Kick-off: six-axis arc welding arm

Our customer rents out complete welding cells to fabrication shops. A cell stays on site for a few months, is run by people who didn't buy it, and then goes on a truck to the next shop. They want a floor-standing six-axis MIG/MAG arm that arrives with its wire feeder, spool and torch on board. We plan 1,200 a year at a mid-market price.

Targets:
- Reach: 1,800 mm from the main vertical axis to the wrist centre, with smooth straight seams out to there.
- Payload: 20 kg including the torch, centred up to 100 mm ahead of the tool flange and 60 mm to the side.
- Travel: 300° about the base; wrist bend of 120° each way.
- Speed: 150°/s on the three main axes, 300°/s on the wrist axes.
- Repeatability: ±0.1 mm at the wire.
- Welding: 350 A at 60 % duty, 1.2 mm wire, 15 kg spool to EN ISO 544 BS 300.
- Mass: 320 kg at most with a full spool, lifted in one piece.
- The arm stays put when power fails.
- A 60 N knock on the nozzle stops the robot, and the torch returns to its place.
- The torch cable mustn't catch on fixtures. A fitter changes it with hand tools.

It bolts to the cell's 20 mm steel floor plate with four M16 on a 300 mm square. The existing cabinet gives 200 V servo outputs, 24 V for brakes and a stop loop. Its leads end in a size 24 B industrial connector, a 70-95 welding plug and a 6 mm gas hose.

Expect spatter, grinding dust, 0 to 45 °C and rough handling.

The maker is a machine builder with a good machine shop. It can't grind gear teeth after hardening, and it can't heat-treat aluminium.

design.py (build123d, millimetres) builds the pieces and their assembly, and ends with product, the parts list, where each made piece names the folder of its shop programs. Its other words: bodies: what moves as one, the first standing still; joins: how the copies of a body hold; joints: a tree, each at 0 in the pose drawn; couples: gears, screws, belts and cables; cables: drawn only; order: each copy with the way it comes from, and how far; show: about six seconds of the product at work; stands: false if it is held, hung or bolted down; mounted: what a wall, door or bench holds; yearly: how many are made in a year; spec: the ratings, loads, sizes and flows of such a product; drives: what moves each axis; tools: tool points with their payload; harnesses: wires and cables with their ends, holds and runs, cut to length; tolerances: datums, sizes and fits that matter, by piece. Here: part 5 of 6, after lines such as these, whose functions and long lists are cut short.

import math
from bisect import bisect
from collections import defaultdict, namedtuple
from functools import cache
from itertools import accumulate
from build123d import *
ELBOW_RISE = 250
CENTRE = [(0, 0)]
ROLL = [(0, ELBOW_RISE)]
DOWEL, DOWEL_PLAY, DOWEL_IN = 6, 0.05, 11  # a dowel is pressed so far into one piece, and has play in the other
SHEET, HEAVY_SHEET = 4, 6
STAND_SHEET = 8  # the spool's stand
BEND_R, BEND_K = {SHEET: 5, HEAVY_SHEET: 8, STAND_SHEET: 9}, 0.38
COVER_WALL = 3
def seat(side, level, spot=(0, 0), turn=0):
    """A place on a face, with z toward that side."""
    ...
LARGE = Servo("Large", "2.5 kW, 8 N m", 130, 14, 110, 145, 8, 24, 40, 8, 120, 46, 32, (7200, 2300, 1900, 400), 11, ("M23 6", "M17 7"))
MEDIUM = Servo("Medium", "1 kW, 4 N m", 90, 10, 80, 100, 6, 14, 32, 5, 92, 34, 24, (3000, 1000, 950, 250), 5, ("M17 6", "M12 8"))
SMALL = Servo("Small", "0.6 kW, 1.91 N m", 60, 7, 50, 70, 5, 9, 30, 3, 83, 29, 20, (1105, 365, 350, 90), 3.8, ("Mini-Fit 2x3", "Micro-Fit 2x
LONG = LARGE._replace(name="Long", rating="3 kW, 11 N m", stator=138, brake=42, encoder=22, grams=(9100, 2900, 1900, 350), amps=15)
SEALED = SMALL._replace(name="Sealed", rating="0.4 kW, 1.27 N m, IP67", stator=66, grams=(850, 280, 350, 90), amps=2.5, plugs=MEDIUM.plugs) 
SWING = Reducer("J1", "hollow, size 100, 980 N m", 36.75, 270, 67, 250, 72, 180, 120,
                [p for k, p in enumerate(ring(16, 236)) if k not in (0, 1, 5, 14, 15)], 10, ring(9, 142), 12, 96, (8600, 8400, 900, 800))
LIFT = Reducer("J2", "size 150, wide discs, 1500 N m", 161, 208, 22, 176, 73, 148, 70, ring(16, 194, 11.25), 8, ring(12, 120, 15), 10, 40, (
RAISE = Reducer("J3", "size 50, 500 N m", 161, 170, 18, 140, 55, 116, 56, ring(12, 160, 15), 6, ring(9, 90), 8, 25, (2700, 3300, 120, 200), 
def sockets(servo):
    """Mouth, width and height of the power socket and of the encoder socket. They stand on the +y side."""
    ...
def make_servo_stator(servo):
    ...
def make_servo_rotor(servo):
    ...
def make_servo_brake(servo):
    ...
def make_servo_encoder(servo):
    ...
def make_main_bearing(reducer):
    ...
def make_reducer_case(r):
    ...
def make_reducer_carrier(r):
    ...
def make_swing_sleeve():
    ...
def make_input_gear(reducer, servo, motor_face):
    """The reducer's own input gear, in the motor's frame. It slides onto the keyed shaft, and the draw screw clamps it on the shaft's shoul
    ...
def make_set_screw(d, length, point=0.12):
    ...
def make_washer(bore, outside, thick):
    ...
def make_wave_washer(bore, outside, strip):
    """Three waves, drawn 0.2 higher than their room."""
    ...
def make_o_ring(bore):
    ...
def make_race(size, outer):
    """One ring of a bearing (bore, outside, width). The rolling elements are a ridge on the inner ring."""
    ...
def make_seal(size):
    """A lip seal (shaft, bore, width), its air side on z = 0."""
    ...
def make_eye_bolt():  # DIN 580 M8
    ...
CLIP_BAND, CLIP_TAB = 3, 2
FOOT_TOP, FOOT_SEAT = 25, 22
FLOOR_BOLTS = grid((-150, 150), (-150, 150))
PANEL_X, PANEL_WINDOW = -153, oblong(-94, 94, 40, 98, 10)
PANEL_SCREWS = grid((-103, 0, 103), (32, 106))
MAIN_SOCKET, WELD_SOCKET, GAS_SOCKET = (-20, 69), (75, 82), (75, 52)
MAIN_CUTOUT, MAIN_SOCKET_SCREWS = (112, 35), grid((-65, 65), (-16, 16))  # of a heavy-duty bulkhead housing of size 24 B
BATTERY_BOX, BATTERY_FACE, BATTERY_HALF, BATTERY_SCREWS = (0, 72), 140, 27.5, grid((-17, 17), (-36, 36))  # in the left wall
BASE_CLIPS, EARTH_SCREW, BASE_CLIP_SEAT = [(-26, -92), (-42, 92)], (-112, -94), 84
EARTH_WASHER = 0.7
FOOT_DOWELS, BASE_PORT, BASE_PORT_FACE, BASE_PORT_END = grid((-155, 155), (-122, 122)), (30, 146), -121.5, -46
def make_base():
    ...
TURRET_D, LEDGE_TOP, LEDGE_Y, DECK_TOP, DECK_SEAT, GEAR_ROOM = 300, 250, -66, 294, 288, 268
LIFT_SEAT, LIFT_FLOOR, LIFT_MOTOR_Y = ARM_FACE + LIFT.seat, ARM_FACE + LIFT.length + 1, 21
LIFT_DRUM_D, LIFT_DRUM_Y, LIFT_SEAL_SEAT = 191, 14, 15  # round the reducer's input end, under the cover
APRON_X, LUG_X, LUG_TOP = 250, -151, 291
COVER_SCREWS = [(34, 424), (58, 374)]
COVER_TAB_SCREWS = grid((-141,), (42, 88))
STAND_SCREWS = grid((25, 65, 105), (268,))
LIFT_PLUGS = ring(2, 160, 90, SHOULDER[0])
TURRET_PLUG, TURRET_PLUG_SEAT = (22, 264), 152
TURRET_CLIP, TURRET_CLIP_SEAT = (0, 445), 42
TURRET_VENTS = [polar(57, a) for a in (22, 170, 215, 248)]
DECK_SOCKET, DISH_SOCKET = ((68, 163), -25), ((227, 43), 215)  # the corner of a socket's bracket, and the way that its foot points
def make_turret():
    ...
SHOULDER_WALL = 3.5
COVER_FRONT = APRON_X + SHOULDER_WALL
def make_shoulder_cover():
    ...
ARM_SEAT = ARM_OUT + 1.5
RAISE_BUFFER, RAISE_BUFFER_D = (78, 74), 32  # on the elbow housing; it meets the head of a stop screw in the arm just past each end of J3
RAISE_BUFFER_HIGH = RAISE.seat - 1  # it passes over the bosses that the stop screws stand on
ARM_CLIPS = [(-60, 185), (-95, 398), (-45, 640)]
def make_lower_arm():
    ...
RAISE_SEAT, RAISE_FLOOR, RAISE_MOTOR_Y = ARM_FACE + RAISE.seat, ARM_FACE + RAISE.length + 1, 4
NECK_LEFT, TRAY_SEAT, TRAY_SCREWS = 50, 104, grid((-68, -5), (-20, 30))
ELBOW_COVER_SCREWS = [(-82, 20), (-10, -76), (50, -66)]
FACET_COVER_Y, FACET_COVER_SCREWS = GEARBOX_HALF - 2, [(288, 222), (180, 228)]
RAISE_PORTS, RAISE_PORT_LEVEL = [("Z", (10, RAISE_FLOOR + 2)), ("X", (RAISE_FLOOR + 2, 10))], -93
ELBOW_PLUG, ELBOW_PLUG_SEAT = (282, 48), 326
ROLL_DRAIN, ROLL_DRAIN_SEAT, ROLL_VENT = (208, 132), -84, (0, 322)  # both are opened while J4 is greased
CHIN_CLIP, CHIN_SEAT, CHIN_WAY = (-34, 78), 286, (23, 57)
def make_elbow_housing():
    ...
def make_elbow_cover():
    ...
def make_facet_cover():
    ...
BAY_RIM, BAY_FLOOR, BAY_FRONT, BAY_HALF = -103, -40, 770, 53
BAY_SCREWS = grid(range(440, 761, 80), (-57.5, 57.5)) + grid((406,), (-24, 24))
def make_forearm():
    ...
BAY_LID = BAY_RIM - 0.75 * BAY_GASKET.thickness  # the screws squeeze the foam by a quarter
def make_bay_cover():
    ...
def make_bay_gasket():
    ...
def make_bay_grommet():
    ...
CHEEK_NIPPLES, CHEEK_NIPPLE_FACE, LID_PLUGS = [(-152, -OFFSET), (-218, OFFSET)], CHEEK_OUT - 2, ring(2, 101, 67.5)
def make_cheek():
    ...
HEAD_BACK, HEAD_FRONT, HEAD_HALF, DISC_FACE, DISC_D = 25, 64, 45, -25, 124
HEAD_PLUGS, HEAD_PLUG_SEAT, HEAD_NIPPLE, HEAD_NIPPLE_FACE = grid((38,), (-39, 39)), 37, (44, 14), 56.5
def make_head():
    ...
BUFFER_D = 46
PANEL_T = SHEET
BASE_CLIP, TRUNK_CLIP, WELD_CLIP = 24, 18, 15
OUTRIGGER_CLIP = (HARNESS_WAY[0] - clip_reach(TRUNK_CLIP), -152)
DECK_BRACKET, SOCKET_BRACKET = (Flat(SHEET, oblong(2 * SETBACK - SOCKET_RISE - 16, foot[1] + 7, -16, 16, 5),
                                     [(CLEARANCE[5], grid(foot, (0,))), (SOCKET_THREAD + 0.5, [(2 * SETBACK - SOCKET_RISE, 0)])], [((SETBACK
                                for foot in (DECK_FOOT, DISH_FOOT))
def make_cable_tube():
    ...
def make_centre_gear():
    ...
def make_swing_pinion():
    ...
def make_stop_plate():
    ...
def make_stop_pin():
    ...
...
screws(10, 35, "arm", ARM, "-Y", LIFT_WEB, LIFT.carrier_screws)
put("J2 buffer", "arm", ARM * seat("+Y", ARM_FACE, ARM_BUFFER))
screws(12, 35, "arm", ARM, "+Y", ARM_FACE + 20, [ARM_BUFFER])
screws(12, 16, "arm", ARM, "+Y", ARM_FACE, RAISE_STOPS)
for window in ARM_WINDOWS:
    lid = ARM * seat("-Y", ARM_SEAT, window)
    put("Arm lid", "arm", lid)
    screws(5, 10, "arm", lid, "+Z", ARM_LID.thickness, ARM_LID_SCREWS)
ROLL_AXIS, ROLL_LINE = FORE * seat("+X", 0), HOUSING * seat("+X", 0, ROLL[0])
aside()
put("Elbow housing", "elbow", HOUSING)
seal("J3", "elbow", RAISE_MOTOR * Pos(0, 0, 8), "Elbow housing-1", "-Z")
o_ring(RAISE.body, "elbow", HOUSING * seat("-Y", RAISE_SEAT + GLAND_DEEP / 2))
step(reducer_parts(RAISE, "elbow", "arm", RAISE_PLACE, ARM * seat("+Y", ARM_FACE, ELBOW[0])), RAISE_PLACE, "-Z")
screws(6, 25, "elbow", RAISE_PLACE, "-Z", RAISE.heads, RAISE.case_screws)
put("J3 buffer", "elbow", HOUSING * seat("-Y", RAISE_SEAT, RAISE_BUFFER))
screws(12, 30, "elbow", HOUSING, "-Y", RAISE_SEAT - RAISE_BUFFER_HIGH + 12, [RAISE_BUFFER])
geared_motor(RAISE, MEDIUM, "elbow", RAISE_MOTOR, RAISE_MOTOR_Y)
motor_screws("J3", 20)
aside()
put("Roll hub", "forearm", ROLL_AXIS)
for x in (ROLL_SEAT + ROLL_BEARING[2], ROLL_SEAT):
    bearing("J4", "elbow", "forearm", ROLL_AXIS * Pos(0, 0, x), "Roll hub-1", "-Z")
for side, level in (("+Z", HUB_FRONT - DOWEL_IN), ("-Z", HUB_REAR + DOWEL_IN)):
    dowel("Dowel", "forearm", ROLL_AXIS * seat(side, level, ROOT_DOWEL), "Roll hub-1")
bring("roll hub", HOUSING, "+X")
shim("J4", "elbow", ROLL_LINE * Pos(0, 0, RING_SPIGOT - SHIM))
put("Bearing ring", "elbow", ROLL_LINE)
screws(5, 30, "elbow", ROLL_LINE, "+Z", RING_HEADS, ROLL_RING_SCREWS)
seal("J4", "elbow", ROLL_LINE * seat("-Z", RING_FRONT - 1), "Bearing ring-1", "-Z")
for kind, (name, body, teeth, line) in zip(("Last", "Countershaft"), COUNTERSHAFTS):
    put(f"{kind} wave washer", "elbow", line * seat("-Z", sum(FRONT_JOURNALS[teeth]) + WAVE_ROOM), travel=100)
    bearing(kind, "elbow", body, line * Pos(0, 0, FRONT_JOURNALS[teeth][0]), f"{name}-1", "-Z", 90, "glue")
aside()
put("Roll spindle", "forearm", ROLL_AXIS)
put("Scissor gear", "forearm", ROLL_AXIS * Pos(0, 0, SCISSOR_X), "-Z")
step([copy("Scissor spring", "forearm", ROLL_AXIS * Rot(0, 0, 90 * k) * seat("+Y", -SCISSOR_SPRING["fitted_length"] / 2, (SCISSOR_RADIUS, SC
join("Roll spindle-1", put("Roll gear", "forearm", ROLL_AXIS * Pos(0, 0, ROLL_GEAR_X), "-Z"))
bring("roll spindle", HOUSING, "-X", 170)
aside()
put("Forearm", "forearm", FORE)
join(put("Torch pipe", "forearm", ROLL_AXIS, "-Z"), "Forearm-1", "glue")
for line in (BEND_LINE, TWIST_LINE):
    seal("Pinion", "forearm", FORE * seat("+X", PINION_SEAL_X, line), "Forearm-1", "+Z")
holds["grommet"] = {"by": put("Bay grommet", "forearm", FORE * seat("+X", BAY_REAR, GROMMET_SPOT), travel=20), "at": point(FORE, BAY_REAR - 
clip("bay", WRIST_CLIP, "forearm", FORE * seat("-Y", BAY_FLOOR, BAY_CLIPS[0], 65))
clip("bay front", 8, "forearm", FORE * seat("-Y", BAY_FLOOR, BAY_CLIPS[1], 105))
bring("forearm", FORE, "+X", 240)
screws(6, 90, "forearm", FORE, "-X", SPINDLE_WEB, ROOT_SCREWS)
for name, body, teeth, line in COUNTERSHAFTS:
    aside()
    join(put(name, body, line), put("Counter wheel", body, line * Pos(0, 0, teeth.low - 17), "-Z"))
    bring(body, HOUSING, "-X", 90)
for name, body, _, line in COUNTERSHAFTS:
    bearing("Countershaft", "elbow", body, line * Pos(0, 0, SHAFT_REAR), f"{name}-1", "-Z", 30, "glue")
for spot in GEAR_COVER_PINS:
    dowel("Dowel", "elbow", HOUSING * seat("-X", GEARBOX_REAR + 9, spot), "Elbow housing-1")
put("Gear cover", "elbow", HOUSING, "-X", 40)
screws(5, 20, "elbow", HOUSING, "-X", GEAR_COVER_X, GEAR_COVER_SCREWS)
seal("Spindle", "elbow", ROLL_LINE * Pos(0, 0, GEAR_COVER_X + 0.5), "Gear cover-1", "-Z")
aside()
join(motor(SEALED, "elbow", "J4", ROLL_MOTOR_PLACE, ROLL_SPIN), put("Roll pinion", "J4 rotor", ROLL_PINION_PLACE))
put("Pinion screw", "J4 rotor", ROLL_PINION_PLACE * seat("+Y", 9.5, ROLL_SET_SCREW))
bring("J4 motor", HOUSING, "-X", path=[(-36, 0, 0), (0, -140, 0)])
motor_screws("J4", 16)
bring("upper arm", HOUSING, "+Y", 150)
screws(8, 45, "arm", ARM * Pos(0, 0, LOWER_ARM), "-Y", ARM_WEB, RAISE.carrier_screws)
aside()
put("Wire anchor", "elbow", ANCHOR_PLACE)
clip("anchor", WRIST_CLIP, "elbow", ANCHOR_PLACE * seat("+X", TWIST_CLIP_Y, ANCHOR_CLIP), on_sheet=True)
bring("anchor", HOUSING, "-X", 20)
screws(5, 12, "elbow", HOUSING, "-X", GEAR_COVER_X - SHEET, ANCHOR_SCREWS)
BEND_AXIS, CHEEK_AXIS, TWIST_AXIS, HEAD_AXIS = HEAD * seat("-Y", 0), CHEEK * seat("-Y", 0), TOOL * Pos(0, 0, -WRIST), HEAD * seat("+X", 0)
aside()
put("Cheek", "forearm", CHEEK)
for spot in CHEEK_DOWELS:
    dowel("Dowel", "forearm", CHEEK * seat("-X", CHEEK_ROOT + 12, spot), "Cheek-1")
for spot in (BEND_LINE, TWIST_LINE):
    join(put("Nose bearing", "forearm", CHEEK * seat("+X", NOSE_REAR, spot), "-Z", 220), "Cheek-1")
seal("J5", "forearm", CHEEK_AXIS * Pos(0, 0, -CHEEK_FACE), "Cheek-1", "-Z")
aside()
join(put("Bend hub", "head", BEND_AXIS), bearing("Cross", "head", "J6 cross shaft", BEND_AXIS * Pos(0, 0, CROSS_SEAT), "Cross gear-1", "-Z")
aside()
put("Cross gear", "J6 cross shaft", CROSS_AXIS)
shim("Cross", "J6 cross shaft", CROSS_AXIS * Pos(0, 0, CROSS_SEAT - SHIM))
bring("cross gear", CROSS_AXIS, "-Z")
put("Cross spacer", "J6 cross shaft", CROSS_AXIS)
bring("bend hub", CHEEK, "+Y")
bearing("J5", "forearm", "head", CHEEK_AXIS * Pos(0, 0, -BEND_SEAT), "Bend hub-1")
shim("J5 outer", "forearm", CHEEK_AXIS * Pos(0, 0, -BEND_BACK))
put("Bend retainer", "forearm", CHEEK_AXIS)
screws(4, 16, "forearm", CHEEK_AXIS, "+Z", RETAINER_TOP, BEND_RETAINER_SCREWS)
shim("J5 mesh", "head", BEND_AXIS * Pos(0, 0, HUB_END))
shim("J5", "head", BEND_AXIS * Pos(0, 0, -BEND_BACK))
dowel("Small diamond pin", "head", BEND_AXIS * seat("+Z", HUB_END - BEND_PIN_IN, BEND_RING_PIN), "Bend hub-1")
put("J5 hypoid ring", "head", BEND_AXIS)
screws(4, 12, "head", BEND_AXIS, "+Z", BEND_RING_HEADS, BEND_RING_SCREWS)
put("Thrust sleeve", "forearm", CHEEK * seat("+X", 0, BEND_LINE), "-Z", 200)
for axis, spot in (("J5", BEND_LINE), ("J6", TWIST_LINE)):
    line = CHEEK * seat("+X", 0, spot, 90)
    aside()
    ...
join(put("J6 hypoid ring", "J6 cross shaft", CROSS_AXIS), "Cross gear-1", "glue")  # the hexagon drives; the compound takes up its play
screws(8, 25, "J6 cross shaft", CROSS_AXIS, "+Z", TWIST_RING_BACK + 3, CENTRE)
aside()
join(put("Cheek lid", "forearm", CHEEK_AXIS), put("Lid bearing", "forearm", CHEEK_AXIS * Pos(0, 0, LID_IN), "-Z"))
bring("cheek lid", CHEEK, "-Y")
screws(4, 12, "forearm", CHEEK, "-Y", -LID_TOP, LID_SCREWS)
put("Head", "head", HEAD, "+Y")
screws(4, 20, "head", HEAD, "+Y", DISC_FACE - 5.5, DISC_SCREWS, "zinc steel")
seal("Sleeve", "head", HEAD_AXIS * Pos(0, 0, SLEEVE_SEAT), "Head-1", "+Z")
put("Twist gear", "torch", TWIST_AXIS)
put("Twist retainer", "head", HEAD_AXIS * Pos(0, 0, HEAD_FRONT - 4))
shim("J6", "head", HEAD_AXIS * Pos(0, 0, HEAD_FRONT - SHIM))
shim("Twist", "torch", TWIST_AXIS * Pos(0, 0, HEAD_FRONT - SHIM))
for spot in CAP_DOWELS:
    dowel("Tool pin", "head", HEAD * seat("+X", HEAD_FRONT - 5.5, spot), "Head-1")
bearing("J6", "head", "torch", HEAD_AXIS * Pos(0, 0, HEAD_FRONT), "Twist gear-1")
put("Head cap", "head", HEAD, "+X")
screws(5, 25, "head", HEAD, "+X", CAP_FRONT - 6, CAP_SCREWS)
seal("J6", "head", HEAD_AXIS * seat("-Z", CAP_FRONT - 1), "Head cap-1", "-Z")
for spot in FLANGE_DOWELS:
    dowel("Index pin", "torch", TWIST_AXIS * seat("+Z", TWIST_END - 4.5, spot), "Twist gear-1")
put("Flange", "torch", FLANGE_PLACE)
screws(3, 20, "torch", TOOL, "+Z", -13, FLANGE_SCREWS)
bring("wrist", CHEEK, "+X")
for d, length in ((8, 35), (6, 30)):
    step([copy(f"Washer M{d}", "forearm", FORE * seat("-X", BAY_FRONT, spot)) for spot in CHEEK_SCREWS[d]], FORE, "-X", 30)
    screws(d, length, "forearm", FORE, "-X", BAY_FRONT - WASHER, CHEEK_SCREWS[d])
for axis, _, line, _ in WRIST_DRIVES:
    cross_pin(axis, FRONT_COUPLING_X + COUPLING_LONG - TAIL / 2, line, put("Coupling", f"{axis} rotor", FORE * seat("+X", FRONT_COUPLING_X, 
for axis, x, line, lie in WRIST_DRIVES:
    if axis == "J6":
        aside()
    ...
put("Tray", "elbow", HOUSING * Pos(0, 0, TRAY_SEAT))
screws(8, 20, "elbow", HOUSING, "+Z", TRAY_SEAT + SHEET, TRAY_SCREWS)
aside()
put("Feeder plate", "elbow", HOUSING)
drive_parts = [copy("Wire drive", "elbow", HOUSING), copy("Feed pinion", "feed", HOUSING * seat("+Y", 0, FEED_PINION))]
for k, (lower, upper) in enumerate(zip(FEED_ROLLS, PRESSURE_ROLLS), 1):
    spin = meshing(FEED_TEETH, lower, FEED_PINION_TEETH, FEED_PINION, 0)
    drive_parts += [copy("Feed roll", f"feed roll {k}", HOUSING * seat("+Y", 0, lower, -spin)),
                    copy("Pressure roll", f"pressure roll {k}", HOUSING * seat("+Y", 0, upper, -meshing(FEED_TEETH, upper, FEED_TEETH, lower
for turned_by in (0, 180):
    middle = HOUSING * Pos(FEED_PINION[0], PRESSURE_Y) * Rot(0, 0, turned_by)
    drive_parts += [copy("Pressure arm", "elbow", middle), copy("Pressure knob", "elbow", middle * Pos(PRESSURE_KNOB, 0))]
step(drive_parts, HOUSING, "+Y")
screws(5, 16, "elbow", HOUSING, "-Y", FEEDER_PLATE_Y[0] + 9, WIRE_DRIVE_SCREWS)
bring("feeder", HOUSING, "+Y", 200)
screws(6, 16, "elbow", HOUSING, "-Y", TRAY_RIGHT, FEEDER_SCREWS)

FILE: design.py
put("Hood", "elbow", HOUSING, "+Y", 220)
screws(5, 16, "elbow", HOUSING, "+Y", FEEDER_PLATE_Y[1] + COVER_WALL, HOOD_SCREWS)
HINGE_PLACE, DOOR_PLACE = HOUSING * HINGE_FRAME, HOUSING * DOOR_FRAME
aside()
put("Door", "door", DOOR_PLACE * Pos(0, 0, -HINGE_LEAF - DOOR.thickness))
step([copy("Hinge leaf", "elbow", HINGE_PLACE), copy("Hinge flap", "door", DOOR_PLACE)], DOOR_PLACE, "+Z")
screws(4, 10, "door", DOOR_PLACE, "+Z", 0, DOOR.holes[0][1])
step([copy("Door nut", "door", DOOR_PLACE * seat("-Z", -HINGE_LEAF - DOOR.thickness, spot)) for spot in DOOR.holes[0][1]], DOOR_PLACE, "-Z", 20)
bring("door", HINGE_PLACE, "+Z")
screws(4, 12, "elbow", HINGE_PLACE, "-Y", HINGE_R - HINGE_LEAF, HINGE_SCREWS)
CONTROL_PLUG, POWER_PLUG = HOUSING * seat("+X", TERMINAL_X, CONTROL_SOCKET), HOUSING * seat("+X", TERMINAL_X, POWER_SOCKET)
put("Control plug", "elbow", CONTROL_PLUG, travel=40)
put("Power plug", "elbow", POWER_PLUG, travel=40)

# Torch
dowel("Tool pin", "torch", FLANGE_PLACE * seat("+Z", -5.5, TOOL_PIN), "Flange-1")
put("Adapter", "torch", FLANGE_PLACE)
put("Wrist bush", "torch", TOOL)
put("Insulator", "torch", TOOL)
screws(4, 20, "torch", TOOL, "+Z", 13, TOOL_SCREWS, "zinc steel")
put("Mount ring", "torch", TOOL)
screws(5, 20, "torch", TOOL, "+Z", RING_SCREW_SEAT, MOUNT_SCREWS)
dowel("Tool pin", "torch", TOOL * seat("+Z", RING_TOP - 5.5, RING_PIN), "Mount ring-1")
aside()
put("Mount", "torch", TOOL)
step([copy("Crash switch", "torch", TOOL * seat("+Z", MOUNT_FLOOR, spot)) for spot in SWITCHES], TOOL, "+Z")
for spot in SEAT_PINS:
    dowel("Seat pin", "torch", TOOL * seat("+Z", MOUNT_RIM - 4.5, spot), "Mount-1")
put("Mount spring", "torch", TOOL * Pos(0, 0, MOUNT_FLOOR))
aside()
join(put("Holder", "torch", TOOL), put("Power block", "torch", TOOL))

dowel("Index pin", "torch", TOOL * seat("+Z", HOLDER_END - 5, INDEX_PIN), "Power block-1")
join(put("Ball plate", "torch", TOOL), "Holder-1", "glue")
for spot in BALLS:
    join(put("Ball", "torch", TOOL * seat("+Z", BALL_Z, spot)), "Ball plate-1", "glue")
put("Touch post", "torch", TOOL * Pos(POST_SPOT), "-Z")
post_screw = screws(3, 5, "torch", TOOL, "-Z", POST_ENDS[0], [POST_SPOT])[0]
bring("holder", TOOL, "+Z")
put("Seat ring", "torch", TOOL)
put("Dust ring", "torch", TOOL * Pos(0, 0, SEAT_Z))
put("Mount cap", "torch", TOOL)
# The torch cable is fed in from behind, small end first, until that end stands out of the wrist. Its plug goes on the feeder last.
put("Cable end", "torch", TOOL, "-Z")
bring("mount", TOOL, "+Z", 50)
for side in CLAMP_SIDES:
    put("Clamp screw", "torch", TOOL * Pos(0, 0, CLAMP_Z) * seat(side, 0) * Pos(0, 0, CLAMP_REACH), travel=12)
follow([copy("Torch plug", "elbow", ROLL_LINE)], HOUSING, [(30, 0, 0), (0, 0, 250)])
aside()
join(put("Neck stem", "torch", TOOL), put("Swan neck", "torch", TOOL), "solder")  # silver, by torch, in a jig that holds the bend to the index hole
OVER_NECK = [list(Vector(heading(frame, "+Z")) * run) for frame, run in ((TOOL, 116), (KNEE, 120))]
ROUND_KNEE = [list(Vector(heading(TOOL * Rot(0, k * NECK_ANGLE / 2, 0), "+Z")) * run) for k, run in enumerate((78, 21, 90))]
for name, path in (("Nut core", OVER_NECK), ("Collar bush", ROUND_KNEE)):
    benches[-1].append({"put": [copy(name, "torch", TOOL)], "path": path})
SWUNG_ON = {"at": point(TOOL, 257, 0, 239), "axis": heading(TOOL, "+Y"), "angle": 34}
benches[-1].append({"put": [copy("Neck jacket", "torch", TOOL)], "turn": SWUNG_ON, "from": heading(KNEE, "+Z"), "travel": 10})
benches[-1].append({"put": [copy("Neck collar", "torch", TOOL)], "along": "Neck jacket-1"})  # it rides in on the jacket's straight leg, and is drawn back onto the bush
join("Neck collar-1", "Neck jacket-1", "crimp")
benches[-1].append({"put": [copy("Neck potting", "torch", TOOL)], "in_place": "poured"})
put("Nozzle insulator", "torch", KNEE)
benches[-1].append({"put": [copy("Neck nut", "torch", TOOL)], "path": OVER_NECK})
join("Neck nut-1", "Nut core-1")
join(put("Nozzle seat", "torch", KNEE), "Neck jacket-1", "crimp")
put("Diffuser", "torch", KNEE)
put("Contact tip", "torch", KNEE * Pos(0, 0, TIP_SEAT))
o_ring(13, "torch", TOOL * Pos(0, 0, GAS_SEAL_Z), "-Z", 30)
bring("neck", TOOL, "+Z")
put("Nozzle", "torch", KNEE)
lead_screws = screws(3, 10, "torch", TOOL, "-X", -DUST_RING[0] / 2, [(0, LEAD_HOLDER)]) + screws(3, 5, "torch", TOOL, "-X", -16, [(0, LEAD_COLLAR)])

GAS_PORT = HOUSING * seat("-X", VALVE_X - 13, GAS_INLET)
put("Gas socket", "elbow", GAS_PORT)

# Plugs of the grease inlets and vents
screws(6, 8, "turret", TURRET, "+Y", LIFT_DRUM_Y - 2, LIFT_PLUGS)
for axis, spot in RAISE_PORTS:
    put("Vent plug", "elbow", HOUSING * seat("-" + axis, RAISE_PORT_LEVEL + 1, spot), travel=20)
screws(8, 12, "turret", TURRET, "+Y", TURRET_PLUG_SEAT, [TURRET_PLUG])
step([copy("Vent plug", "turret", TURRET * seat("+Z", DECK_TOP - 2, spot)) for spot in TURRET_VENTS], TURRET, "+Z", 30)
screws(6, 8, "elbow", HOUSING, "+Z", ELBOW_PLUG_SEAT, [ELBOW_PLUG])
put("Vent plug", "elbow", HOUSING * seat("-Y", ROLL_DRAIN_SEAT, ROLL_DRAIN), travel=20)
put("Vent plug", "elbow", HOUSING * seat("-X", GEAR_COVER_X, ROLL_VENT), travel=20)
step([copy("Vent plug", "forearm", CHEEK_AXIS * seat("+Z", LID_TOP + 2, spot)) for spot in LID_PLUGS], CHEEK, "-Y", 20)
step([copy("Grease nipple", "forearm", CHEEK * seat("-Y", CHEEK_NIPPLE_FACE, spot)) for spot in CHEEK_NIPPLES], CHEEK, "-Y", 20)
screws(8, 12, "head", HEAD, "+Y", HEAD_PLUG_SEAT, HEAD_PLUGS)
put("Grease nipple", "head", HEAD * seat("+Z", HEAD_NIPPLE_FACE, HEAD_NIPPLE), travel=20)
put("Grease nipple", "base", FLOOR * seat("-Y", BASE_PORT_FACE, BASE_PORT), travel=20)

# Battery box, earth screw and harness clips
BATTERY_PLACE = FLOOR * seat("+Y", BATTERY_FACE, BATTERY_BOX)
put("Battery box", "base", BATTERY_PLACE)
screws(4, 12, "base", BATTERY_PLACE, "+Z", 5, BATTERY_SCREWS)
put("Earth lock washer", "base", FLOOR * seat("-Z", BASE_CLIP_SEAT, EARTH_SCREW), travel=40)
earth_screw = screws(6, 10, "base", FLOOR, "-Z", BASE_CLIP_SEAT - EARTH_WASHER, [EARTH_SCREW], "zinc steel")[0]
clip("base", BASE_CLIP, "base", FLOOR * seat("-Z", BASE_CLIP_SEAT, BASE_CLIPS[0], -100))
clip("weld base", BASE_CLIP, "base", FLOOR * seat("-Z", BASE_CLIP_SEAT, BASE_CLIPS[1], 90))
clip("shoulder", TRUNK_CLIP, "turret", OUTRIGGER_PLACE * seat("+Z", SHEET, OUTRIGGER_CLIP), on_sheet=True, weld=WELD_CLIP)
for k, spot in enumerate(ARM_CLIPS):
    clip(f"arm{k + 1}", TRUNK_CLIP, "arm", ARM * seat("-Y", ARM_SEAT, spot), weld=WELD_CLIP)
clip("weld elbow", WELD_CLIP, "elbow", HOUSING * seat("-X", GEAR_COVER_X, WELD_COVER_CLIP, -90))
clip("chin", TRUNK_CLIP, "elbow", HOUSING * seat("+X", CHIN_SEAT, CHIN_CLIP, 75))
clip("elbow", TRUNK_CLIP, "elbow", HOUSING * seat("-X", GEAR_COVER_X, COVER_CLIP))
for k, spot in enumerate(TRAY_CLIPS):
    clip(f"tray{k + 1}", (12, 17)[k], "elbow", HOUSING * seat("+Z", TRAY_SEAT + SHEET, spot, 90), on_sheet=True)
for k, spot in enumerate(FLANGE_CLIPS):
    clip(f"flange{k + 1}", 17, "elbow", HOUSING * Pos(0, 0, TRAY_SEAT) * seat("+Y", TRAY_LEFT, spot, -90), on_sheet=True, slide=-300)
DECK_PLACE = line_socket("Deck bracket", DECK_BRACKET, "turret", TURRET * seat("+Z", LUG_TOP, *DECK_SOCKET), "-X", 0)
DISH_PLACE = line_socket("Socket bracket", SOCKET_BRACKET, "elbow", HOUSING * seat("+Y", NECK_LEFT, DISH_SOCKET[0], -DISH_SOCKET[1]), "+X", SHEET)

# The harnesses are laid here, and the clips on the turret are closed once J1 is plugged in. The panel is wired while it is held in front of its window;
# the stiff weld cable is screwed to it afterwards, from below.
TURRET_CLIP_PLACE = TURRET * seat("-X", TURRET_CLIP_SEAT, TURRET_CLIP)
loop("weld turret", BASE_CLIP, "turret", TURRET_CLIP_PLACE, [(0, 0, 10), (0, -200, 0)])
loop("turret", BASE_CLIP, "turret", TURRET_CLIP_PLACE * seat("+Z", CLIP_TAB, turn=180), [(0, 0, 10), (0, 200, 0)])
turret_clip = screws(6, 12, "turret", TURRET_CLIP_PLACE, "+Z", 2 * CLIP_TAB, CENTRE, "zinc steel")[0]
for name in ("turret", "weld turret"):
    holds[name]["after"] = turret_clip
PANEL_PLACE = FLOOR * seat("+X", PANEL_X - PANEL_T)
aside()
put("Panel", "base", PANEL_PLACE)
MAIN_PLACE = FLOOR * seat("-X", PANEL_X - PANEL_T, MAIN_SOCKET)
put("Main socket", "base", MAIN_PLACE)
screws(4, 10, "base", MAIN_PLACE, "+Z", 5, MAIN_SOCKET_SCREWS)
for name, nut, spot in (("Weld socket", "Socket nut", WELD_SOCKET), ("Gas socket", "Gas nut", GAS_SOCKET)):
    put(name, "base", FLOOR * seat("-X", PANEL_X - PANEL_T, spot))
    put(nut, "base", FLOOR * seat("+X", PANEL_X, spot))
bring("panel", FLOOR, "-X")
screws(5, 10, "base", FLOOR, "-X", PANEL_X - PANEL_T, PANEL_SCREWS)

# Covers
put("Bay gasket", "forearm", FORE * seat("-Y", BAY_RIM))
put("Bay cover", "forearm", FORE, "-Y")
screws(4, 12, "forearm", FORE, "-Y", BAY_LID - COVER_WALL, BAY_SCREWS)
put("Elbow cover", "elbow", HOUSING, "+Y", 140)
for k, spot in enumerate(ELBOW_COVER_SCREWS[:2]):
    loop(f"crash{k + 1}", 8, "elbow", HOUSING * seat("+Y", NECK_LEFT + COVER_WALL, spot, (180, 90)[k]))
screws(5, 12, "elbow", HOUSING, "+Y", NECK_LEFT + COVER_WALL + CLIP_TAB, ELBOW_COVER_SCREWS[:2])
screws(5, 12, "elbow", HOUSING, "+Y", NECK_LEFT + COVER_WALL, ELBOW_COVER_SCREWS[2:])
put("Facet cover", "elbow", HOUSING, "+Y")
screws(5, 12, "elbow", HOUSING, "+Y", FACET_COVER_Y + COVER_WALL, FACET_COVER_SCREWS)
put("Shoulder cover", "turret", TURRET, (0, 2, 1), 320)
screws(5, 12, "turret", TURRET, "+X", COVER_FRONT, COVER_SCREWS)
screws(5, 12, "turret", TURRET, "+Z", LUG_TOP + SHOULDER_WALL, COVER_TAB_SCREWS)

# Spool and stand
SPOOL_AXIS = TURRET * seat("+Y", 0, SPOOL)
GUIDE_SETBACK = (BEND_R[HEAVY_SHEET] + HEAVY_SHEET) * math.tan(math.radians(GUIDE_SLOPE / 2)) - math.radians(GUIDE_SLOPE / 2) * (BEND_R[HEAVY_SHEET] + BEND_K * HEAVY_SHEET)
GUIDE = TURRET * Pos(GUIDE_BEND_X - GUIDE_SETBACK, GUIDE_Y, POST_TOP) * Rot(0, -GUIDE_SLOPE, 0) * Pos(-GUIDE_REACH - GUIDE_SETBACK, 0, 0)
put("Stand", "turret", TURRET * seat("-Y", STAND_Y), "-X")
screws(10, 25, "turret", TURRET, "-X", LUG_X - STAND_SHEET, STAND_SCREWS, "zinc steel")
put("Post", "turret", TURRET * seat("+Y", STAND_Y, turn=180))
step([copy("Post washer", "turret", TURRET * seat("+Y", POST_Y, spot)) for spot in POST_SCREWS], TURRET, "+Y", 30)
step([copy("Post screw", "turret", TURRET * seat("+Y", POST_Y + 2, spot)) for spot in POST_SCREWS], TURRET, "+Y", 60)
step([copy("Post nut", "turret", TURRET * seat("-Y", STAND_Y - STAND_SHEET, spot)) for spot in POST_SCREWS], TURRET, "-Y", 30)
put("Guide washer", "turret", GUIDE)
put("Liner fitting", "turret", GUIDE * Pos(0, 0, 2))
put("Guide bush", "turret", GUIDE * seat("-Z", -HEAVY_SHEET))
put("Spool spindle", "turret", SPOOL_AXIS)
put("Post screw", "turret", TURRET * seat("-Y", STAND_Y - STAND_SHEET, SPOOL), travel=60)
put("Friction washer", "turret", SPOOL_AXIS * Pos(0, 0, HUB_Y[0] - 2), travel=160)
put("Spool hub", "spool", SPOOL_AXIS, travel=160)
put("Brake washer", "turret", SPOOL_AXIS * Pos(0, 0, BRAKE_FLOOR))
put("Brake spring", "turret", SPOOL_AXIS * Pos(0, 0, BRAKE_FLOOR + 1))
put("Brake knob", "turret", SPOOL_AXIS * Pos(0, 0, KNOB_Y))
step([copy("Basket", "spool", SPOOL_AXIS), copy("Wire coil", "spool", SPOOL_AXIS)], SPOOL_AXIS, "+Z", 160)
put("Hub nut", "spool", SPOOL_AXIS * Pos(0, 0, SPOOL_Y[1]))

# Onto the floor
floor_bolts = []
for x, y in FLOOR_BOLTS:
    follow([copy("Floor washer", "base", FLOOR * seat("+Z", FOOT_SEAT, (x, y)))], FLOOR, [(0, 0, 20), (3 * x, 0, 0)])
    floor_bolts += screws(16, 45, "base", FLOOR, "+Z", FOOT_SEAT + 3, [(x, y)], path=[(0, 0, 55), (3 * x, 0, 0)])


# ---------------------------------------------------------------- wiring
# The controller and the welding source stand in cabinets of their own; all lines end at the base's panel.
#   200 V three-phase from six servo amplifiers, U V W PE to each motor's power plug: J1 11 A, J2 15 A, J3 5 A, J4 2.5 A, J5 and J6 3.8 A, three times that in peaks.
#   24 V from the brake outputs, two wires to each power plug, 0.5 A each. The cabinet's stop circuit cuts amplifiers and brakes, and the springs hold the arm.
#   5 V from the servo card with a screened data pair, one cable to each encoder, 0.2 A each.
#   6 V from the battery box in the base, two wires to each encoder: it keeps the counts while the mains are off.
#   42 V 2.5 A for the wire drive, 24 V 0.3 A for its gas valve, its tacho and the touch signal: the feeder cable, from the welding source.
#   Touch signal: feeder cable, torch cable, cable end, touch post, touch lead, neck jacket, nozzle.
#   24 V of the stop circuit, 0.05 A: main socket, the socket at the elbow, crash lead, torch cable, the mount's two switches in series, and back.
#   Welding current, 350 A at 60 % duty or 271 A without end: weld socket, weld cable, wire drive, torch cable, power block, neck, contact tip. It returns through the work.
#   The weld cable is 95 mm2 and loses 17 W a metre. It has clamps and holes of its own, but shares J1's tube with the arm's harness:
#   there it is ten 10 mm2 strands in an open braid, which bear that twist and bend. They are crimped into one ferrule at the socket and one splice on the turret.
#   Earth: from the main socket to a screw of its own in the base, and to each motor's frame. Every rail has its breaker or fuse in its cabinet.
#   Shielding gas: gas socket, hose, the valve in the wire drive, torch cable, neck, diffuser.
#   The wrist has a harness of its own. It parts from the arm's at three plug pairs under the faceted cover: one for each motor (630 V, 14 A, earth first), and one for both encoders.
ends, wires, cables = {}, [], []
wrist_ends, wrist_wires, wrist_cables = {}, [], []
# The main socket's contacts go by their modules: 40 A for the motors of J1 and J2, 250 V for the other four with their brakes,
# 160 V for the large motors' brakes, the feeder and the stop loop, and 50 V for the encoders. The base is earthed from the modules' frame.
heavy_pins, power_pins, control_pins, signal_pins = (iter(range(first, last + 1)) for first, last in ((1, 8), (9, 32), (33, 49), (50, 74)))
FRAME_EARTH = 75
battery_pins = iter(range(1, 13))
SCREENED = {"kind": "4x0.14 screened torsion robot cable", "d": 4}
LONG_SCREENED = {"kind": "2x0.14 + 2x0.34 screened torsion robot cable", "d": 4.6}  # the encoder cables that go up to the elbow have a thicker supply pair
SUPPLY_CORES = {"+5V": " 0.34 mm2", "0V": " 0.34 mm2"}


def terminal(on, by, frame, spot, side, row=None, **more):
    return {"on": on, "by": by, "at": point(frame, *spot), "out": heading(frame, side), **({"row": heading(frame, row)} if row else {}), **more}


def led(frame, *spots):
    return [point(frame, *spot) for spot in spots]

def sleeved(*via):
    return {"via": list(via), "cover": "sleeve"}


PANEL_OUT = PANEL_X - PANEL_T
ends["panel"] = terminal("Panel-1", f"heavy-duty {FRAME_EARTH}", FLOOR, (PANEL_OUT + 18, *MAIN_SOCKET), "+X", "+Y", drawn="Main socket-1", amps=40, mm2=6)
ends["battery"] = terminal("Battery box-1", "Micro-Fit 2x6", FLOOR, (BATTERY_BOX[0], BATTERY_FACE - 38, BATTERY_BOX[1] - BATTERY_HALF), "-Z", "+X")
ends["earth"] = terminal(earth_screw, "ring M6", FLOOR, (*EARTH_SCREW, BASE_CLIP_SEAT - EARTH_WASHER), (-0.3, 1, 0), "-Z")
ends["gas in"] = terminal("Gas socket-2", "fitting", FLOOR, (PANEL_OUT + 22, *GAS_SOCKET), "+X")
ends["gas out"] = terminal("Gas socket-1", "fitting", GAS_PORT, (0, 0, 20), "+Z")
ends["feeder"] = terminal("Wire drive-1", "M23 8", CONTROL_PLUG, (0, 0, 96), "+Z", drawn="Control plug-1", fitted_in_place=True)
ends["deck socket"] = terminal("Line socket-1", "M23 8", DECK_PLACE, (0, 0, -SHEET - BACKSHELL_LONG), "-Z", drawn="Backshell-1", fitted_in_place=True)
ends["deck plug"] = terminal("Line socket-1", "M23 8", DECK_PLACE, (0, 0, SOCKET_FACE + 96), "+Z", drawn="Line plug-1", fitted_in_place=True)
ends["crash"] = terminal("Line socket-2", "M23 8", DISH_PLACE, (0, 0, -SHEET - BACKSHELL_LONG), "-Z", drawn="Backshell-2", fitted_in_place=True)
PAIR_WAY, PAIR_KEY = (15, 2, 10), "each pair has a coding of its own"  # they lie along the gearbox's flank
for name, plug, spot in (("J5 pair", "M17 6", (192, 106, 156)), ("J6 pair", "M17 6", (204, 102, 136)), ("wrist signals", "M12 12", (202, 94, 110))):
    ends[name] = terminal("Elbow housing-1", plug, HOUSING, spot, -Vector(PAIR_WAY), (-2, 0, 3), mates=f"Wrist.{name}", keyed=PAIR_KEY, fitted_in_place=True)
    wrist_ends[name] = terminal("Elbow housing-1", plug, HOUSING, spot, PAIR_WAY, (-2, 0, 3), mates=f"Arm.{name}", keyed=PAIR_KEY)
for axis, m in motors.items():
    power, encoder, in_wrist, skip = f"{axis} power", f"{axis} encoder", m.body == "forearm", 6 * (axis == "J6")
    power_stop, signal_stop = (f"{axis} pair", "wrist signals") if in_wrist else (power, encoder)
    side, gauge = "+Y" if m.servo is SMALL else "+X", {LARGE: 12, LONG: 10, MEDIUM: 16, SEALED: 20, SMALL: 20}[m.servo]
    more = {"J1": {"exit": heading(TURRET, "+Z")}, "J2": {"mm2": 6}, "J6": {"after": "@J6 motor"}}.get(axis, {})
    for name, on, plug, (mouth, _, _) in zip((power, encoder), (m.stator if m.servo is SMALL else m.brake, m.encoder), m.servo.plugs, sockets(m.servo)):
        (wrist_ends if in_wrist else ends)[name] = terminal(on, plug, m.place, mouth, side, "+Y" if "exit" in more else "+Z", keyed=f"marked {axis}, and cut to reach only its own motor", fitted_in_place=in_wrist, **more)
    leads = [(net, f"AWG{gauge} flex {colour}", m.servo.amps * (net != "PE")) for net, colour in (("U", "red"), ("V", "white"), ("W", "black"), ("PE", "green-yellow"))]
    lead_pins, brake_pins = (heavy_pins, control_pins) if m.servo in (LARGE, LONG) else (power_pins, power_pins)
    for pin, (net, *wire) in enumerate([*leads, ("brake+", "AWG26 flex orange", 0.5), ("brake-", "AWG26 flex blue", 0.5)], 1):
        wires.append([f"{axis} {net}", f"panel.{next(lead_pins if pin <= len(leads) else brake_pins)}", f"{power_stop}.{pin}", *wire])
        wrist_wires += [[f"{axis} {net}", f"{power_stop}.{pin}", f"{power}.{pin}", *wire]] * in_wrist
    for pin, (net, *wire) in enumerate((("battery+", "AWG28 flex orange", 0.01), ("battery-", "AWG28 flex blue", 0.01)), 5):
        wires.append([net, f"battery.{next(battery_pins)}", f"{signal_stop}.{pin + skip}", *wire])
        wrist_wires += [[net, f"{signal_stop}.{pin + skip}", f"{encoder}.{pin}", *wire]] * in_wrist
    cores = list(enumerate((("+5V", "red", 0.2), ("0V", "black", 0.2), ("data+", "white", 0.02), ("data-", "green", 0.02)), 1))
    kind, sizes = (SCREENED, {}) if m.body == "turret" else (LONG_SCREENED, SUPPLY_CORES)
    cables.append({**kind, "from": "panel", "to": signal_stop,
                   "cores": [[f"{axis} {net}", str(next(signal_pins)), str(pin + skip), colour + sizes.get(net, ""), amps] for pin, (net, colour, amps) in cores]})
    wrist_cables += [{**SCREENED, "from": signal_stop, "to": encoder, "cores": [[f"{axis} {net}", str(pin + skip), str(pin), *rest] for pin, (net, *rest) in cores]}] * in_wrist
for pin, (net, amps) in enumerate((("feed+", 2.5), ("feed-", 2.5), ("valve", 0.3), ("common", 0.4)), 1):
    wires += [[net, start, f"{end}.{pin}", "AWG20 flex black", amps] for start, end in ((f"panel.{next(control_pins)}", "deck socket"), (f"deck plug.{pin}", "feeder"))]
cores = (("tacho supply", "brown", 0.1), ("tacho A", "white", 0.02), ("tacho B", "green", 0.02), ("touch", "grey", 0.02))
for start, end in (("panel", "deck socket"), ("deck plug", "feeder")):
    cables.append({**SCREENED, "from": start, "to": end,
                   "cores": [[net, str(next(control_pins) if start == "panel" else pin), str(pin), *rest] for pin, (net, *rest) in enumerate(cores, 5)]})
STOP_LOOP = [("stop out", "brown"), ("stop back", "violet")]
wires += [[net, f"panel.{next(control_pins)}", f"crash.{pin}", f"AWG26 flex {colour}", 0.05] for pin, (net, colour) in enumerate(STOP_LOOP, 1)]
cables.append({"kind": "black PU hose 6x4", "d": 6, "from": "gas in", "to": "gas out"})
wires.append(["PE", f"panel.{FRAME_EARTH}", "earth.1", "AWG12 flex green-yellow"])

# Through J1 and J4 the wires lie loose, so that each twists by itself.
runs = [
    ["panel", 168, *led(FLOOR, (-78, -60, 28)), "base"],
    ["earth", 145, *led(FLOOR, (-100, -70, 100)), "base"],
    sleeved("battery", 232, *led(FLOOR, (-10, 75, 14), (-55, 15, 28), (-62, -45, 55)), "base"),
    ["gas in", 255, *led(FLOOR, (-80, 60, 35), (-85, 0, 25), (-80, -50, 45)), "base"],
    ["base", 530, *led(FLOOR, (20, -50, 50), (15, -5, 50), (-10, 5, 100), (-13, 0, 165), (-13, -4, 280)), "turret"],
    sleeved("turret", 130, *led(TURRET, (8, -4, 495)), "J1 power"),
    ["turret", 175, *led(TURRET, (10, -15, 505), (-12, 15, 530)), "J1 encoder"],
    sleeved("turret", 295, *led(TURRET, (25, 10, 512), (55, 90, 535), (68, 160, 538)), "J2 power"),
    ["turret", 340, *led(TURRET, (25, 10, 515), (70, 100, 530), (88, 195, 528)), "J2 encoder"],
    sleeved("turret", 425, *led(TURRET, (25, 10, 505), (65, 60, 420), (115, 75, 350), (150, 108, 325)), "deck socket"),
    sleeved("turret", 480, *led(TURRET, (-10, -10, 495), (-95, 15, 445), (-114, 100, 390), (-100, 190, 340), (-65, 212, 322)), "deck plug"),
    sleeved("turret", 620, *led(TURRET, (25, 5, 515), (52, 60, 490), (60, 105, 385), (85, 95, 320), (100, 20, 289), (100, -70, 288)), "shoulder",
            470, *led(TURRET, (115, -215, 285), (155, -235, 370), (150, -190, 480)), "arm1", 222, "arm2", 252, "arm3",
            615, *led(HOUSING, (20, -175, 0), (130, -200, 110), (270, -130, 125)), "chin",
            285, *led(HOUSING, (255, 23, 55), (192, 36, 48), (142, 69, 70)), "elbow"),
    sleeved("elbow", 310, *led(HOUSING, (140, 90, 150), (145, 100, 85), (215, 102, 66), (270, 96, 70)), "crash"),
    sleeved("elbow", 282, *led(HOUSING, (112, 70, 152), (96, 68, 100), (98, 42, 52), (56, 42, 50), (57, 90, 57)), "J3 power"),
    ["elbow", 345, *led(HOUSING, (112, 70, 158), (92, 66, 100), (96, 40, 52), (54, 48, 46), (56, 115, 42)), "J3 encoder"],
    sleeved("elbow", 140, *led(HOUSING, (120, 80, 170), (85, 85, 170)), "J4 power"),
    ["elbow", 185, *led(HOUSING, (120, 80, 175), (65, 90, 165)), "J4 encoder"],
    sleeved("elbow", 135, *led(HOUSING, (128, 65, 152), (112, 95, 125)), "J5 pair"),
    sleeved("elbow", 150, *led(HOUSING, (126, 68, 154), (112, 88, 126), (132, 96, 98)), "J6 pair"),
    sleeved("elbow", 210, *led(HOUSING, (125, 60, 155), (100, 85, 112), (128, 96, 74)), "wrist signals"),
    {"via": ["elbow", 310, *led(HOUSING, (100, 85, 185), (-20, 60, 135)), "tray1", 170, "tray2"], "cover": "ties"},
    ["tray2", 560, *led(HOUSING, (-480, 90, 95), (-565, 125, 140), (-520, 132, 212)), "gas out"],
    {"via": ["tray2", 600, *led(HOUSING, (-480, 50, 100), (-560, 85, 75), (-480, 120, 105)), "flange1", 195, "flange2"], "cover": "conduit 12"},
    sleeved("flange2", 360, *led(HOUSING, (20, 110, 160), (70, 102, 230), (45, 100, 285)), "feeder"),
]
holds["pairs"] = {"at": point(HOUSING, 215, 112, 212), "along": heading(HOUSING, "-X")}
wrist_runs = [
    sleeved("J5 pair", 75, *led(HOUSING, (255, 114, 200)), "pairs"),
    sleeved("J6 pair", 110, *led(HOUSING, (268, 116, 194)), "pairs"),
    sleeved("wrist signals", 165, *led(HOUSING, (284, 112, 182)), "pairs"),
    sleeved("pairs", 365, *led(HOUSING, (150, 104, 195), (100, 50, 208), (30, -5, 205), (12, -42, 235)), "anchor"),
    ["anchor", 410, *led(FORE, (220, -38, 5), (320, -30, 0), (385, -34, 0)), "grommet", 62, "bay"],
    sleeved("bay", 87, "bay front", 169, *led(FORE, (605, -46, -18), (625, -42, 30), (645, -52, 46)), "J5 power"),
    ["bay front", 188, *led(FORE, (600, -46, -14), (608, -48, 28), (598, -60, 40)), "J5 encoder"],
    ["bay", 82, *led(FORE, (496, -70, -46)), "J6 power"],
    ["bay", 130, *led(FORE, (492, -62, -36), (458, -88, -44)), "J6 encoder"],
]
weld_jumper = {"via": ["socket", 96, "weld base", 580, *led(FLOOR, (35, 66, 56), (75, 25, 45), (50, -12, 75), (14, 0, 165), (14, -2, 280)), "weld turret",
                       215, *led(TURRET, (28, 55, 500), (46, 105, 475)), "splice"], "cover": "braid"}
weld_run = [
    "splice", 370, *led(TURRET, (54, 118, 345), (68, 80, 305), (70, 20, 290), (70, -70, 289)), "weld shoulder",
    535, *led(TURRET, (70, -235, 285), (110, -265, 370), (115, -200, 490)), "weld arm1", 222, "weld arm2", 254, "weld arm3",
    590, *led(HOUSING, (-20, -190, -10), (20, -250, 100), (120, -190, 170)), "weld elbow",
]
weld_tail = sleeved("weld elbow", 390, *led(HOUSING, (115, -5, 185), (10, 10, 195), (-58, 10, 155), (-68, 55, 114)), "feeder")  # it lies on the tray's front edge


def harness(name, ends, runs, after=None, **lines):
    stations = [station for run in runs for station in (run["via"] if isinstance(run, dict) else run) if isinstance(station, str)]
    return {"name": name, "ends": ends, "holds": {station: holds[station] for station in stations if station not in ends}, "runs": runs, **({"after": after} if after else {}), **lines}


WELD_AMPS, WELD_STRANDS, SWITCH_LEADS = 271, 10, MOUNT_FLOOR + 27
holds["mount"] = {"at": point(TOOL, -18, 0, 52), "along": heading(TOOL, "+Z")}
harnesses = [
    harness("Arm", ends, runs, "Line plug-2", wires=wires, cables=cables),
    harness("Wrist", wrist_ends, wrist_runs, "@J5 motor", wires=wrist_wires, cables=wrist_cables),
    harness("Weld cable", {"socket": terminal("Weld socket-1", "screw", FLOOR, (PANEL_OUT + 22, *WELD_SOCKET), "+X", amps=400, mm2=95, after="@panel"),
                           "splice": {"by": "splice", "body": "turret", "at": point(TURRET, 50, 118, 405), "along": heading(TURRET, "-Z")},
                           "feeder": terminal("Power plug-1", "screw", POWER_PLUG, (0, -82, 42), "-Y", amps=400, mm2=95, fitted_in_place=True)},
            [weld_jumper, weld_run, weld_tail], "Line plug-2",
            wires=[["weld", "socket.1", "splice.1", "10 mm2 silicone black", round(WELD_AMPS / WELD_STRANDS, 1)]] * WELD_STRANDS + [["weld", "splice.1", "feeder.1", "95 mm2 silicone black", WELD_AMPS]]),
    harness("Crash lead", {"plug": terminal("Line socket-2", "M23 8", DISH_PLACE, (0, 0, SOCKET_FACE + 96), "+Z", drawn="Line plug-2"),
                           "torch": terminal("Torch plug-1", "lead", HOUSING, (-40, 22, ELBOW_RISE), "+Y", "+X")},
            [["plug", 170, *led(HOUSING, (60, 68, -70)), "crash2", 165, *led(HOUSING, (-70, 62, -62)), "crash1", 355, *led(HOUSING, (-85, 110, 92), (-40, 135, 140), (-25, 75, 200), (-35, 62, 245)), "torch"]],
            cables=[{"kind": "2x0.75 cable", "d": 7.5, "from": "plug", "to": "torch", "cores": [[net, str(pin), str(pin), colour, 0.05] for pin, (net, colour) in enumerate(STOP_LOOP, 1)]}]),
    harness("Mount leads", {"cable": terminal("Cable end-1", "JST GH 3", TOOL, (*LEAD_SOCKET, SWIVEL[1]), "+Z", "+Y", after="Cable end-1"),
                            "post": terminal(post_screw, "ring M3", TOOL, (*POST_SPOT, POST_ENDS[0]), (0.3, 1, 0), "-Z", after=post_screw),
                            **{f"switch{k}": terminal(f"Crash switch-{k}", "lead", TOOL, (-5, y, SWITCH_LEADS), (-1, -y / 50, 0), "+Z") for k, (_, y) in enumerate(SWITCHES, 1)}},
            [sleeved("cable", 36, "mount"), ["mount", 70, "switch1"], ["mount", 70, "switch2"], ["mount", 75, *led(TOOL, (-12, 16, 68), (2, 17, 74)), "post"]], "@holder",
            wires=[["stop out", "cable.1", "switch1.1", "AWG26 silicone brown", 0.05], ["stop link", "switch1.2", "switch2.1", "AWG26 silicone white", 0.05],
                   ["stop back", "switch2.2", "cable.2", "AWG26 silicone violet", 0.05], ["touch", "cable.3", "post.1", "AWG26 silicone grey", 0.02]]),
    harness("Touch lead", {"holder": terminal(lead_screws[0], "ring M3", TOOL, (-DUST_RING[0] / 2, 0, LEAD_HOLDER), "-Y", "-X"),
                           "neck": terminal(lead_screws[1], "ring M3", TOOL, (-16, 0, LEAD_COLLAR), "-Y", "-X")},
            [["holder", 170, *led(TOOL, (-55, -32, 132), (-80, -12, 145), (-62, -14, 175), (-35, -26, 200)), "neck"]], wires=[["touch", "holder.1", "neck.1", "AWG16 silicone black", 0.02]]),
]

# The welding wire's liner hangs free between the spool's guide and the feeder, with a guard against kinks at its end.
# It is long enough for all of J2 and J3, and its slack stands out to the left in one wide loop
LINER = ([(-425, 336, 835), (-248, 380, 906), (-10, 444, 947), (229, 510, 978), (454, 549, 983), (562, 402, 1017)],
         [(64, 267, -84), (-146, 155, -104), (-363, 53, -123), (-560, 12, -77), (-678, 20, 41)])
GUARD = [["elbow", point(HOUSING, -700, 15, 160), heading(HOUSING, (0.1, -0.2, 1))], ["elbow", point(HOUSING, -617, 0, 243)],
         ["elbow", point(HOUSING, -400, *ROLL[0]), heading(HOUSING, "+X")]]
liners = [
    {"d": 5, "finish": "#e8641e plastic", "through": [["turret", point(GUIDE, 0, 0, 32), heading(GUIDE, "+Z")], *(["turret", p] for p in led(TURRET, *LINER[0])),
                                                      *(["elbow", p] for p in led(HOUSING, *LINER[1])), GUARD[0]]},
    {"d": 22, "finish": "steel", "through": GUARD},
    {"d": 1.2, "finish": "copper", "through": [["turret", point(TURRET, SPOOL[0] - 135, 300, SPOOL[1] + 5), heading(TURRET, "+Z")], ["turret", point(GUIDE, 0, 0, -22), heading(GUIDE, "+Z")]]},
]
# The torch cable is bought ready-made with its plug: liner, gas hose, 50 mm2 of copper and three control wires in one jacket of 20. It runs through J4, J5 and J6, and its end swivels.
# From the pipe to the head it is 710 long, of which J5 needs 703 at either end of its travel on a radius of 63; the slack lies in the tunnel as one turn of that radius.
# Where it is in the open it wears a loose corrugated conduit of 38, whose rear end slides in the tunnel. Both are drawn, not laid
# The torch is cooled by its gas: the blue and red water hoses and the blow-out tube are parked on the tray
TORCH_SLACK = [(300, 0, 0), (400, 0, 0), (440, 0, 0), (480, -6, -9), (515, -11, -35), (550, -1, -49), (585, 25, -44)]
CONDUIT = [*(["forearm", p] for p in led(FORE, (620, 40, -9), (655, 28, 28), (725, 1, 36), (800, 2, 38), (880, 2, 43), (945, 1, 36))),
           ["head", point(HEAD, HEAD_BACK + 10, 0, 0), heading(HEAD, "+X")], ["torch", point(TOOL, 0, 0, -10), heading(TOOL, "+Z")]]
PARKED = [(7, "#1f62b0", [(-80, 22, 256), (-84, 40, 250), (-66, 42, 195), (-85, 85, 155), (-130, 110, 136)]), (4, "#1f62b0", [(-130, 112, 139), (-134, 120, 132), (-142, 121, 110), (-156, 120, 60)]),
          (8, "#d2301e", [(70, 14, 232), (60, 30, 206), (6, 30, 192), (-55, 45, 168), (-80, 110, 136)]), (8, "#b4c4e4", [(76, 20, 238), (110, 70, 195), (85, 98, 170), (6, 100, 165), (-62, 110, 136)])]
torch_lines = [
    {"d": 20, "finish": "black rubber", "through": [["elbow", point(ROLL_LINE, 0, 0, TORCH_PLUG_END), heading(HOUSING, "+X")], *(["forearm", p] for p in led(FORE, *TORCH_SLACK)),
                                                    *CONDUIT, ["torch", point(TOOL, 0, 0, SWIVEL[0]), heading(TOOL, "+Z")]]},
    {"d": 38, "finish": "black rubber", "through": CONDUIT},
    {"d": 4, "finish": "steel", "through": [*(["torch", point(TOOL, 0, 0, z), heading(TOOL, "+Z")] for z in (CABLE_END.outside[0][1], NECK_KNEE - 22)),
                                            *(["torch", point(KNEE, 0, 0, z), heading(KNEE, "+Z")] for z in (22, TIP_SEAT - 8))]},  # its liner, on to the contact tip
    *({"d": 12, "finish": "brass", "through": [["elbow", p] for p in led(HOUSING, (x, 128, z), (x - 60, 128, z))]} for x, z in ((-140, 128), (-128, 165))),  # the hoses' couplings
    *({"d": d, "finish": f"{colour} plastic", "through": [["elbow", p] for p in led(HOUSING, *spots)]} for d, colour, spots in PARKED),
]

def placed(name, piece):
    return [place * piece for place in places[name]]


if __name__ == "__main__":
    assembly = Compound(children=[
        *placed("Base", make_base()),  # Base
        *placed("Cable tube", make_cable_tube()),  # Cable tube
        *placed("Stop pin", make_stop_pin()),  # Stop pin
        *placed("Stop plate", make_stop_plate()),  # Stop plate
        *placed("Centre gear", make_centre_gear()),  # Centre gear
        *placed("Turret", make_turret()),  # Turret
        *placed("Swing pinion", make_swing_pinion()),  # Swing pinion
        *placed("Outrigger", make_outrigger()),  # Outrigger
        *placed("Lower arm", make_lower_arm()),  # Lower arm
        *placed("Arm lid", make_arm_lid()),  # Arm lid
        *placed("Elbow housing", make_elbow_housing()),  # Elbow housing
        *placed("Roll hub", make_roll_hub()),  # Roll hub
        *placed("Bearing ring", make_bearing_ring()),  # Bearing ring
        *placed("Roll spindle", make_roll_spindle()),  # Roll spindle
        *placed("Roll gear", make_roll_gear()),  # Roll gear
        *placed("Forearm", make_forearm()),  # Forearm
        *placed("Torch pipe", make_torch_pipe()),  # Torch pipe
        *placed("Second countershaft", make_second_countershaft()),  # Second countershaft
        *placed("Counter wheel", make_counter_wheel()),  # Counter wheel
        *placed("First countershaft", make_first_countershaft()),  # First countershaft
        *placed("Gear cover", make_gear_cover()),  # Gear cover
        *placed("Roll pinion", make_roll_pinion()),  # Roll pinion
        *placed("Cheek", make_cheek()),  # Cheek
        *placed("Bend hub", make_bend_hub()),  # Bend hub
        *placed("Cross gear", make_cross_gear()),  # Cross gear
        *placed("Cross spacer", make_cross_spacer()),  # Cross spacer
        *placed("Bend retainer", make_bend_retainer()),  # Bend retainer
        *placed("Cheek lid", make_cheek_lid()),  # Cheek lid
        *placed("Head", make_head()),  # Head
        *placed("Twist gear", make_twist_gear()),  # Twist gear
        *placed("Twist retainer", make_twist_retainer()),  # Twist retainer
        *placed("Head cap", make_head_cap()),  # Head cap
        *placed("Flange", make_flange()),  # Flange
        *placed("Motor bracket", make_motor_bracket()),  # Motor bracket
        *placed("Drive shaft", make_drive_shaft()),  # Drive shaft
        *placed("Tray", make_tray()),  # Tray
        *placed("Feeder plate", make_feeder_plate()),  # Feeder plate
        *placed("Hood", make_hood()),  # Hood
        *placed("Adapter", make_adapter()),  # Adapter
        *placed("Wrist bush", make_wrist_bush()),  # Wrist bush
        *placed("Insulator", make_insulator()),  # Insulator
        *placed("Mount", make_mount()),  # Mount
        *placed("Mount spring", make_mount_spring()),  # Mount spring
        *placed("Holder", make_holder()),  # Holder
        *placed("Power block", make_power_block()),  # Power block
        *placed("Mount cap", make_mount_cap()),  # Mount cap
        *placed("Neck stem", make_neck_stem()),  # Neck stem
        *placed("Swan neck", make_swan_neck()),  # Swan neck
        *placed("Collar bush", make_collar_bush()),  # Collar bush
        *placed("Neck jacket", make_neck_jacket()),  # Neck jacket
        *placed("Neck collar", make_neck_collar()),  # Neck collar
        *placed("Neck nut", make_neck_nut()),  # Neck nut
        *placed("Nozzle seat", make_nozzle_seat()),  # Nozzle seat
        *placed("Diffuser", make_diffuser()),  # Diffuser
        *placed("Nozzle", make_nozzle()),  # Nozzle
        *placed("Panel", make_panel()),  # Panel
        *placed("Wire anchor", make_wire_anchor()),  # Wire anchor
        *placed("Bay cover", make_bay_cover()),  # Bay cover
        *placed("Elbow cover", make_elbow_cover()),  # Elbow cover
        *placed("Facet cover", make_facet_cover()),  # Facet cover
        *placed("Shoulder cover", make_shoulder_cover()),  # Shoulder cover
        *placed("Stand", make_stand()),  # Stand
        *placed("Post", make_post()),  # Post
        *placed("Guide bush", make_guide_bush()),  # Guide bush
        *placed("Spool spindle", make_spool_spindle()),  # Spool spindle
        *placed("Spool hub", make_spool_hub()),  # Spool hub
        *placed("Brake spring", make_brake_spring()),  # Brake spring
        *placed("Brake knob", make_brake_knob()),  # Brake knob
        *placed("Hub nut", make_hub_nut()),  # Hub nut
        *placed("Lift stop", make_lift_stop()),  # Lift stop
        *placed("Scissor gear", make_scissor_gear()),  # Scissor gear
        *placed("Scissor spring", make_scissor_spring()),  # Scissor spring
        *placed("Seat ring", make_seat_ring()),  # Seat ring
        *placed("Touch post", make_touch_post()),  # Touch post
        *placed("Nut core", make_nut_core()),  # Nut core
        *placed("Nozzle insulator", make_nozzle_insulator()),  # Nozzle insulator
        *placed("Door", make_door()),  # Door
        *placed("Deck bracket", make_deck_bracket()),  # Deck bracket
        *placed("Socket bracket", make_socket_bracket()),  # Socket bracket
        *placed("Bay gasket", make_bay_gasket()),  # Bay gasket
        *placed("Pinion spacer", make_pinion_spacer()),  # Pinion spacer
        *placed("Mount ring", make_mount_ring()),  # Mount ring
        *placed("Ball plate", make_ball_plate()),  # Ball plate
        *placed("Thrust sleeve", make_thrust_sleeve()),  # Thrust sleeve
        *placed("Clamp screw", make_set_screw(*CLAMP_SCREW, point=0.38)),  # Clamp screw
        *placed("Bay grommet", make_bay_grommet()),  # Bay grommet
        *placed("Backshell", make_backshell()),  # Backshell
        *placed("Post washer", make_washer(10.5, 20, 2)),  # Post washer
        *placed("Floor washer", make_washer(17, 30, 3)),  # Floor washer
        *placed("O-ring 120", make_o_ring(120)),  # O-ring 120
        *placed("J1 case", make_reducer_case(SWING)),  # J1 case
        *placed("J1 carrier", make_reducer_carrier(SWING)),  # J1 carrier
        *placed("J1 main bearing", make_main_bearing(SWING)),  # J1 main bearing
        *placed("J1 input gear", make_swing_sleeve()),  # J1 input gear
        *placed("O-ring 210", make_o_ring(210)),  # O-ring 210
        *placed("J1 seal", make_seal(SEALS["J1"])),  # J1 seal
        *placed("J2 seal", make_seal(SEALS["J2"])),  # J2 seal
        *placed("Lifting eye", make_eye_bolt()),  # Lifting eye
        *placed("Large stator", make_servo_stator(LARGE)),  # Large stator
        *placed("Large brake", make_servo_brake(LARGE)),  # Large brake
        *placed("Large encoder", make_servo_encoder(LARGE)),  # Large encoder
        *placed("Large rotor", make_servo_rotor(LARGE)),  # Large rotor
        *placed("Long stator", make_servo_stator(LONG)),  # Long stator
        *placed("Long brake", make_servo_brake(LONG)),  # Long brake
        *placed("Long encoder", make_servo_encoder(LONG)),  # Long encoder
        *placed("Long rotor", make_servo_rotor(LONG)),  # Long rotor
        *placed("Set screw", make_set_screw(6, 8)),  # Set screw
        *placed("O-ring 176", make_o_ring(176)),  # O-ring 176
        *placed("J2 case", make_reducer_case(LIFT)),  # J2 case
        *placed("J2 carrier", make_reducer_carrier(LIFT)),  # J2 carrier
        *placed("J2 main bearing", make_main_bearing(LIFT)),  # J2 main bearing
        *placed("J2 input gear", make_input_gear(LIFT, LONG, LIFT_MOTOR_Y)),  # J2 input gear
        *placed("J2 buffer", make_buffer(BUFFER_D, 32)),  # J2 buffer
        *placed("J3 buffer", make_buffer(RAISE_BUFFER_D, RAISE_BUFFER_HIGH)),  # J3 buffer
        *placed("J3 seal", make_seal(SEALS["J3"])),  # J3 seal
        *placed("O-ring 140", make_o_ring(140)),  # O-ring 140
        *placed("J3 case", make_reducer_case(RAISE)),  # J3 case
        *placed("J3 carrier", make_reducer_carrier(RAISE)),  # J3 carrier
        *placed("J3 main bearing", make_main_bearing(RAISE)),  # J3 main bearing
        *placed("Medium stator", make_servo_stator(MEDIUM)),  # Medium stator
        *placed("Medium brake", make_servo_brake(MEDIUM)),  # Medium brake
        *placed("Medium encoder", make_servo_encoder(MEDIUM)),  # Medium encoder
        *placed("Medium rotor", make_servo_rotor(MEDIUM)),  # Medium rotor
        *placed("J3 input gear", make_input_gear(RAISE, MEDIUM, RAISE_MOTOR_Y)),  # J3 input gear
        *placed("J4 outer ring", make_race(BEARINGS["J4"][0], outer=True)),  # J4 outer ring
        *placed("J4 inner ring", make_race(BEARINGS["J4"][0], outer=False)),  # J4 inner ring
        *placed("J4 seal", make_seal(SEALS["J4"])),  # J4 seal
        *placed("Countershaft outer ring", make_race(BEARINGS["Countershaft"][0], outer=True)),  # Countershaft outer ring
        *placed("Countershaft inner ring", make_race(BEARINGS["Countershaft"][0], outer=False)),  # Countershaft inner ring

        *placed("Last outer ring", make_race(BEARINGS["Last"][0], outer=True)),  # Last outer ring
        *placed("Last inner ring", make_race(BEARINGS["Last"][0], outer=False)),  # Last inner ring
        *placed("Countershaft wave washer", make_wave_washer(*WAVE_WASHERS["Countershaft"])),  # Countershaft wave washer
        *placed("Last wave washer", make_wave_washer(*WAVE_WASHERS["Last"])),  # Last wave washer
        *placed("Pinion seal", make_seal(SEALS["Pinion"])),  # Pinion seal
        *placed("Dowel", make_dowel(6, 20)),  # Dowel
        *placed("Diamond pin", make_diamond_pin(DOWEL, DOWEL_IN)),  # Diamond pin
        *placed("Small diamond pin", make_diamond_pin(4, BEND_PIN_IN)),  # Small diamond pin
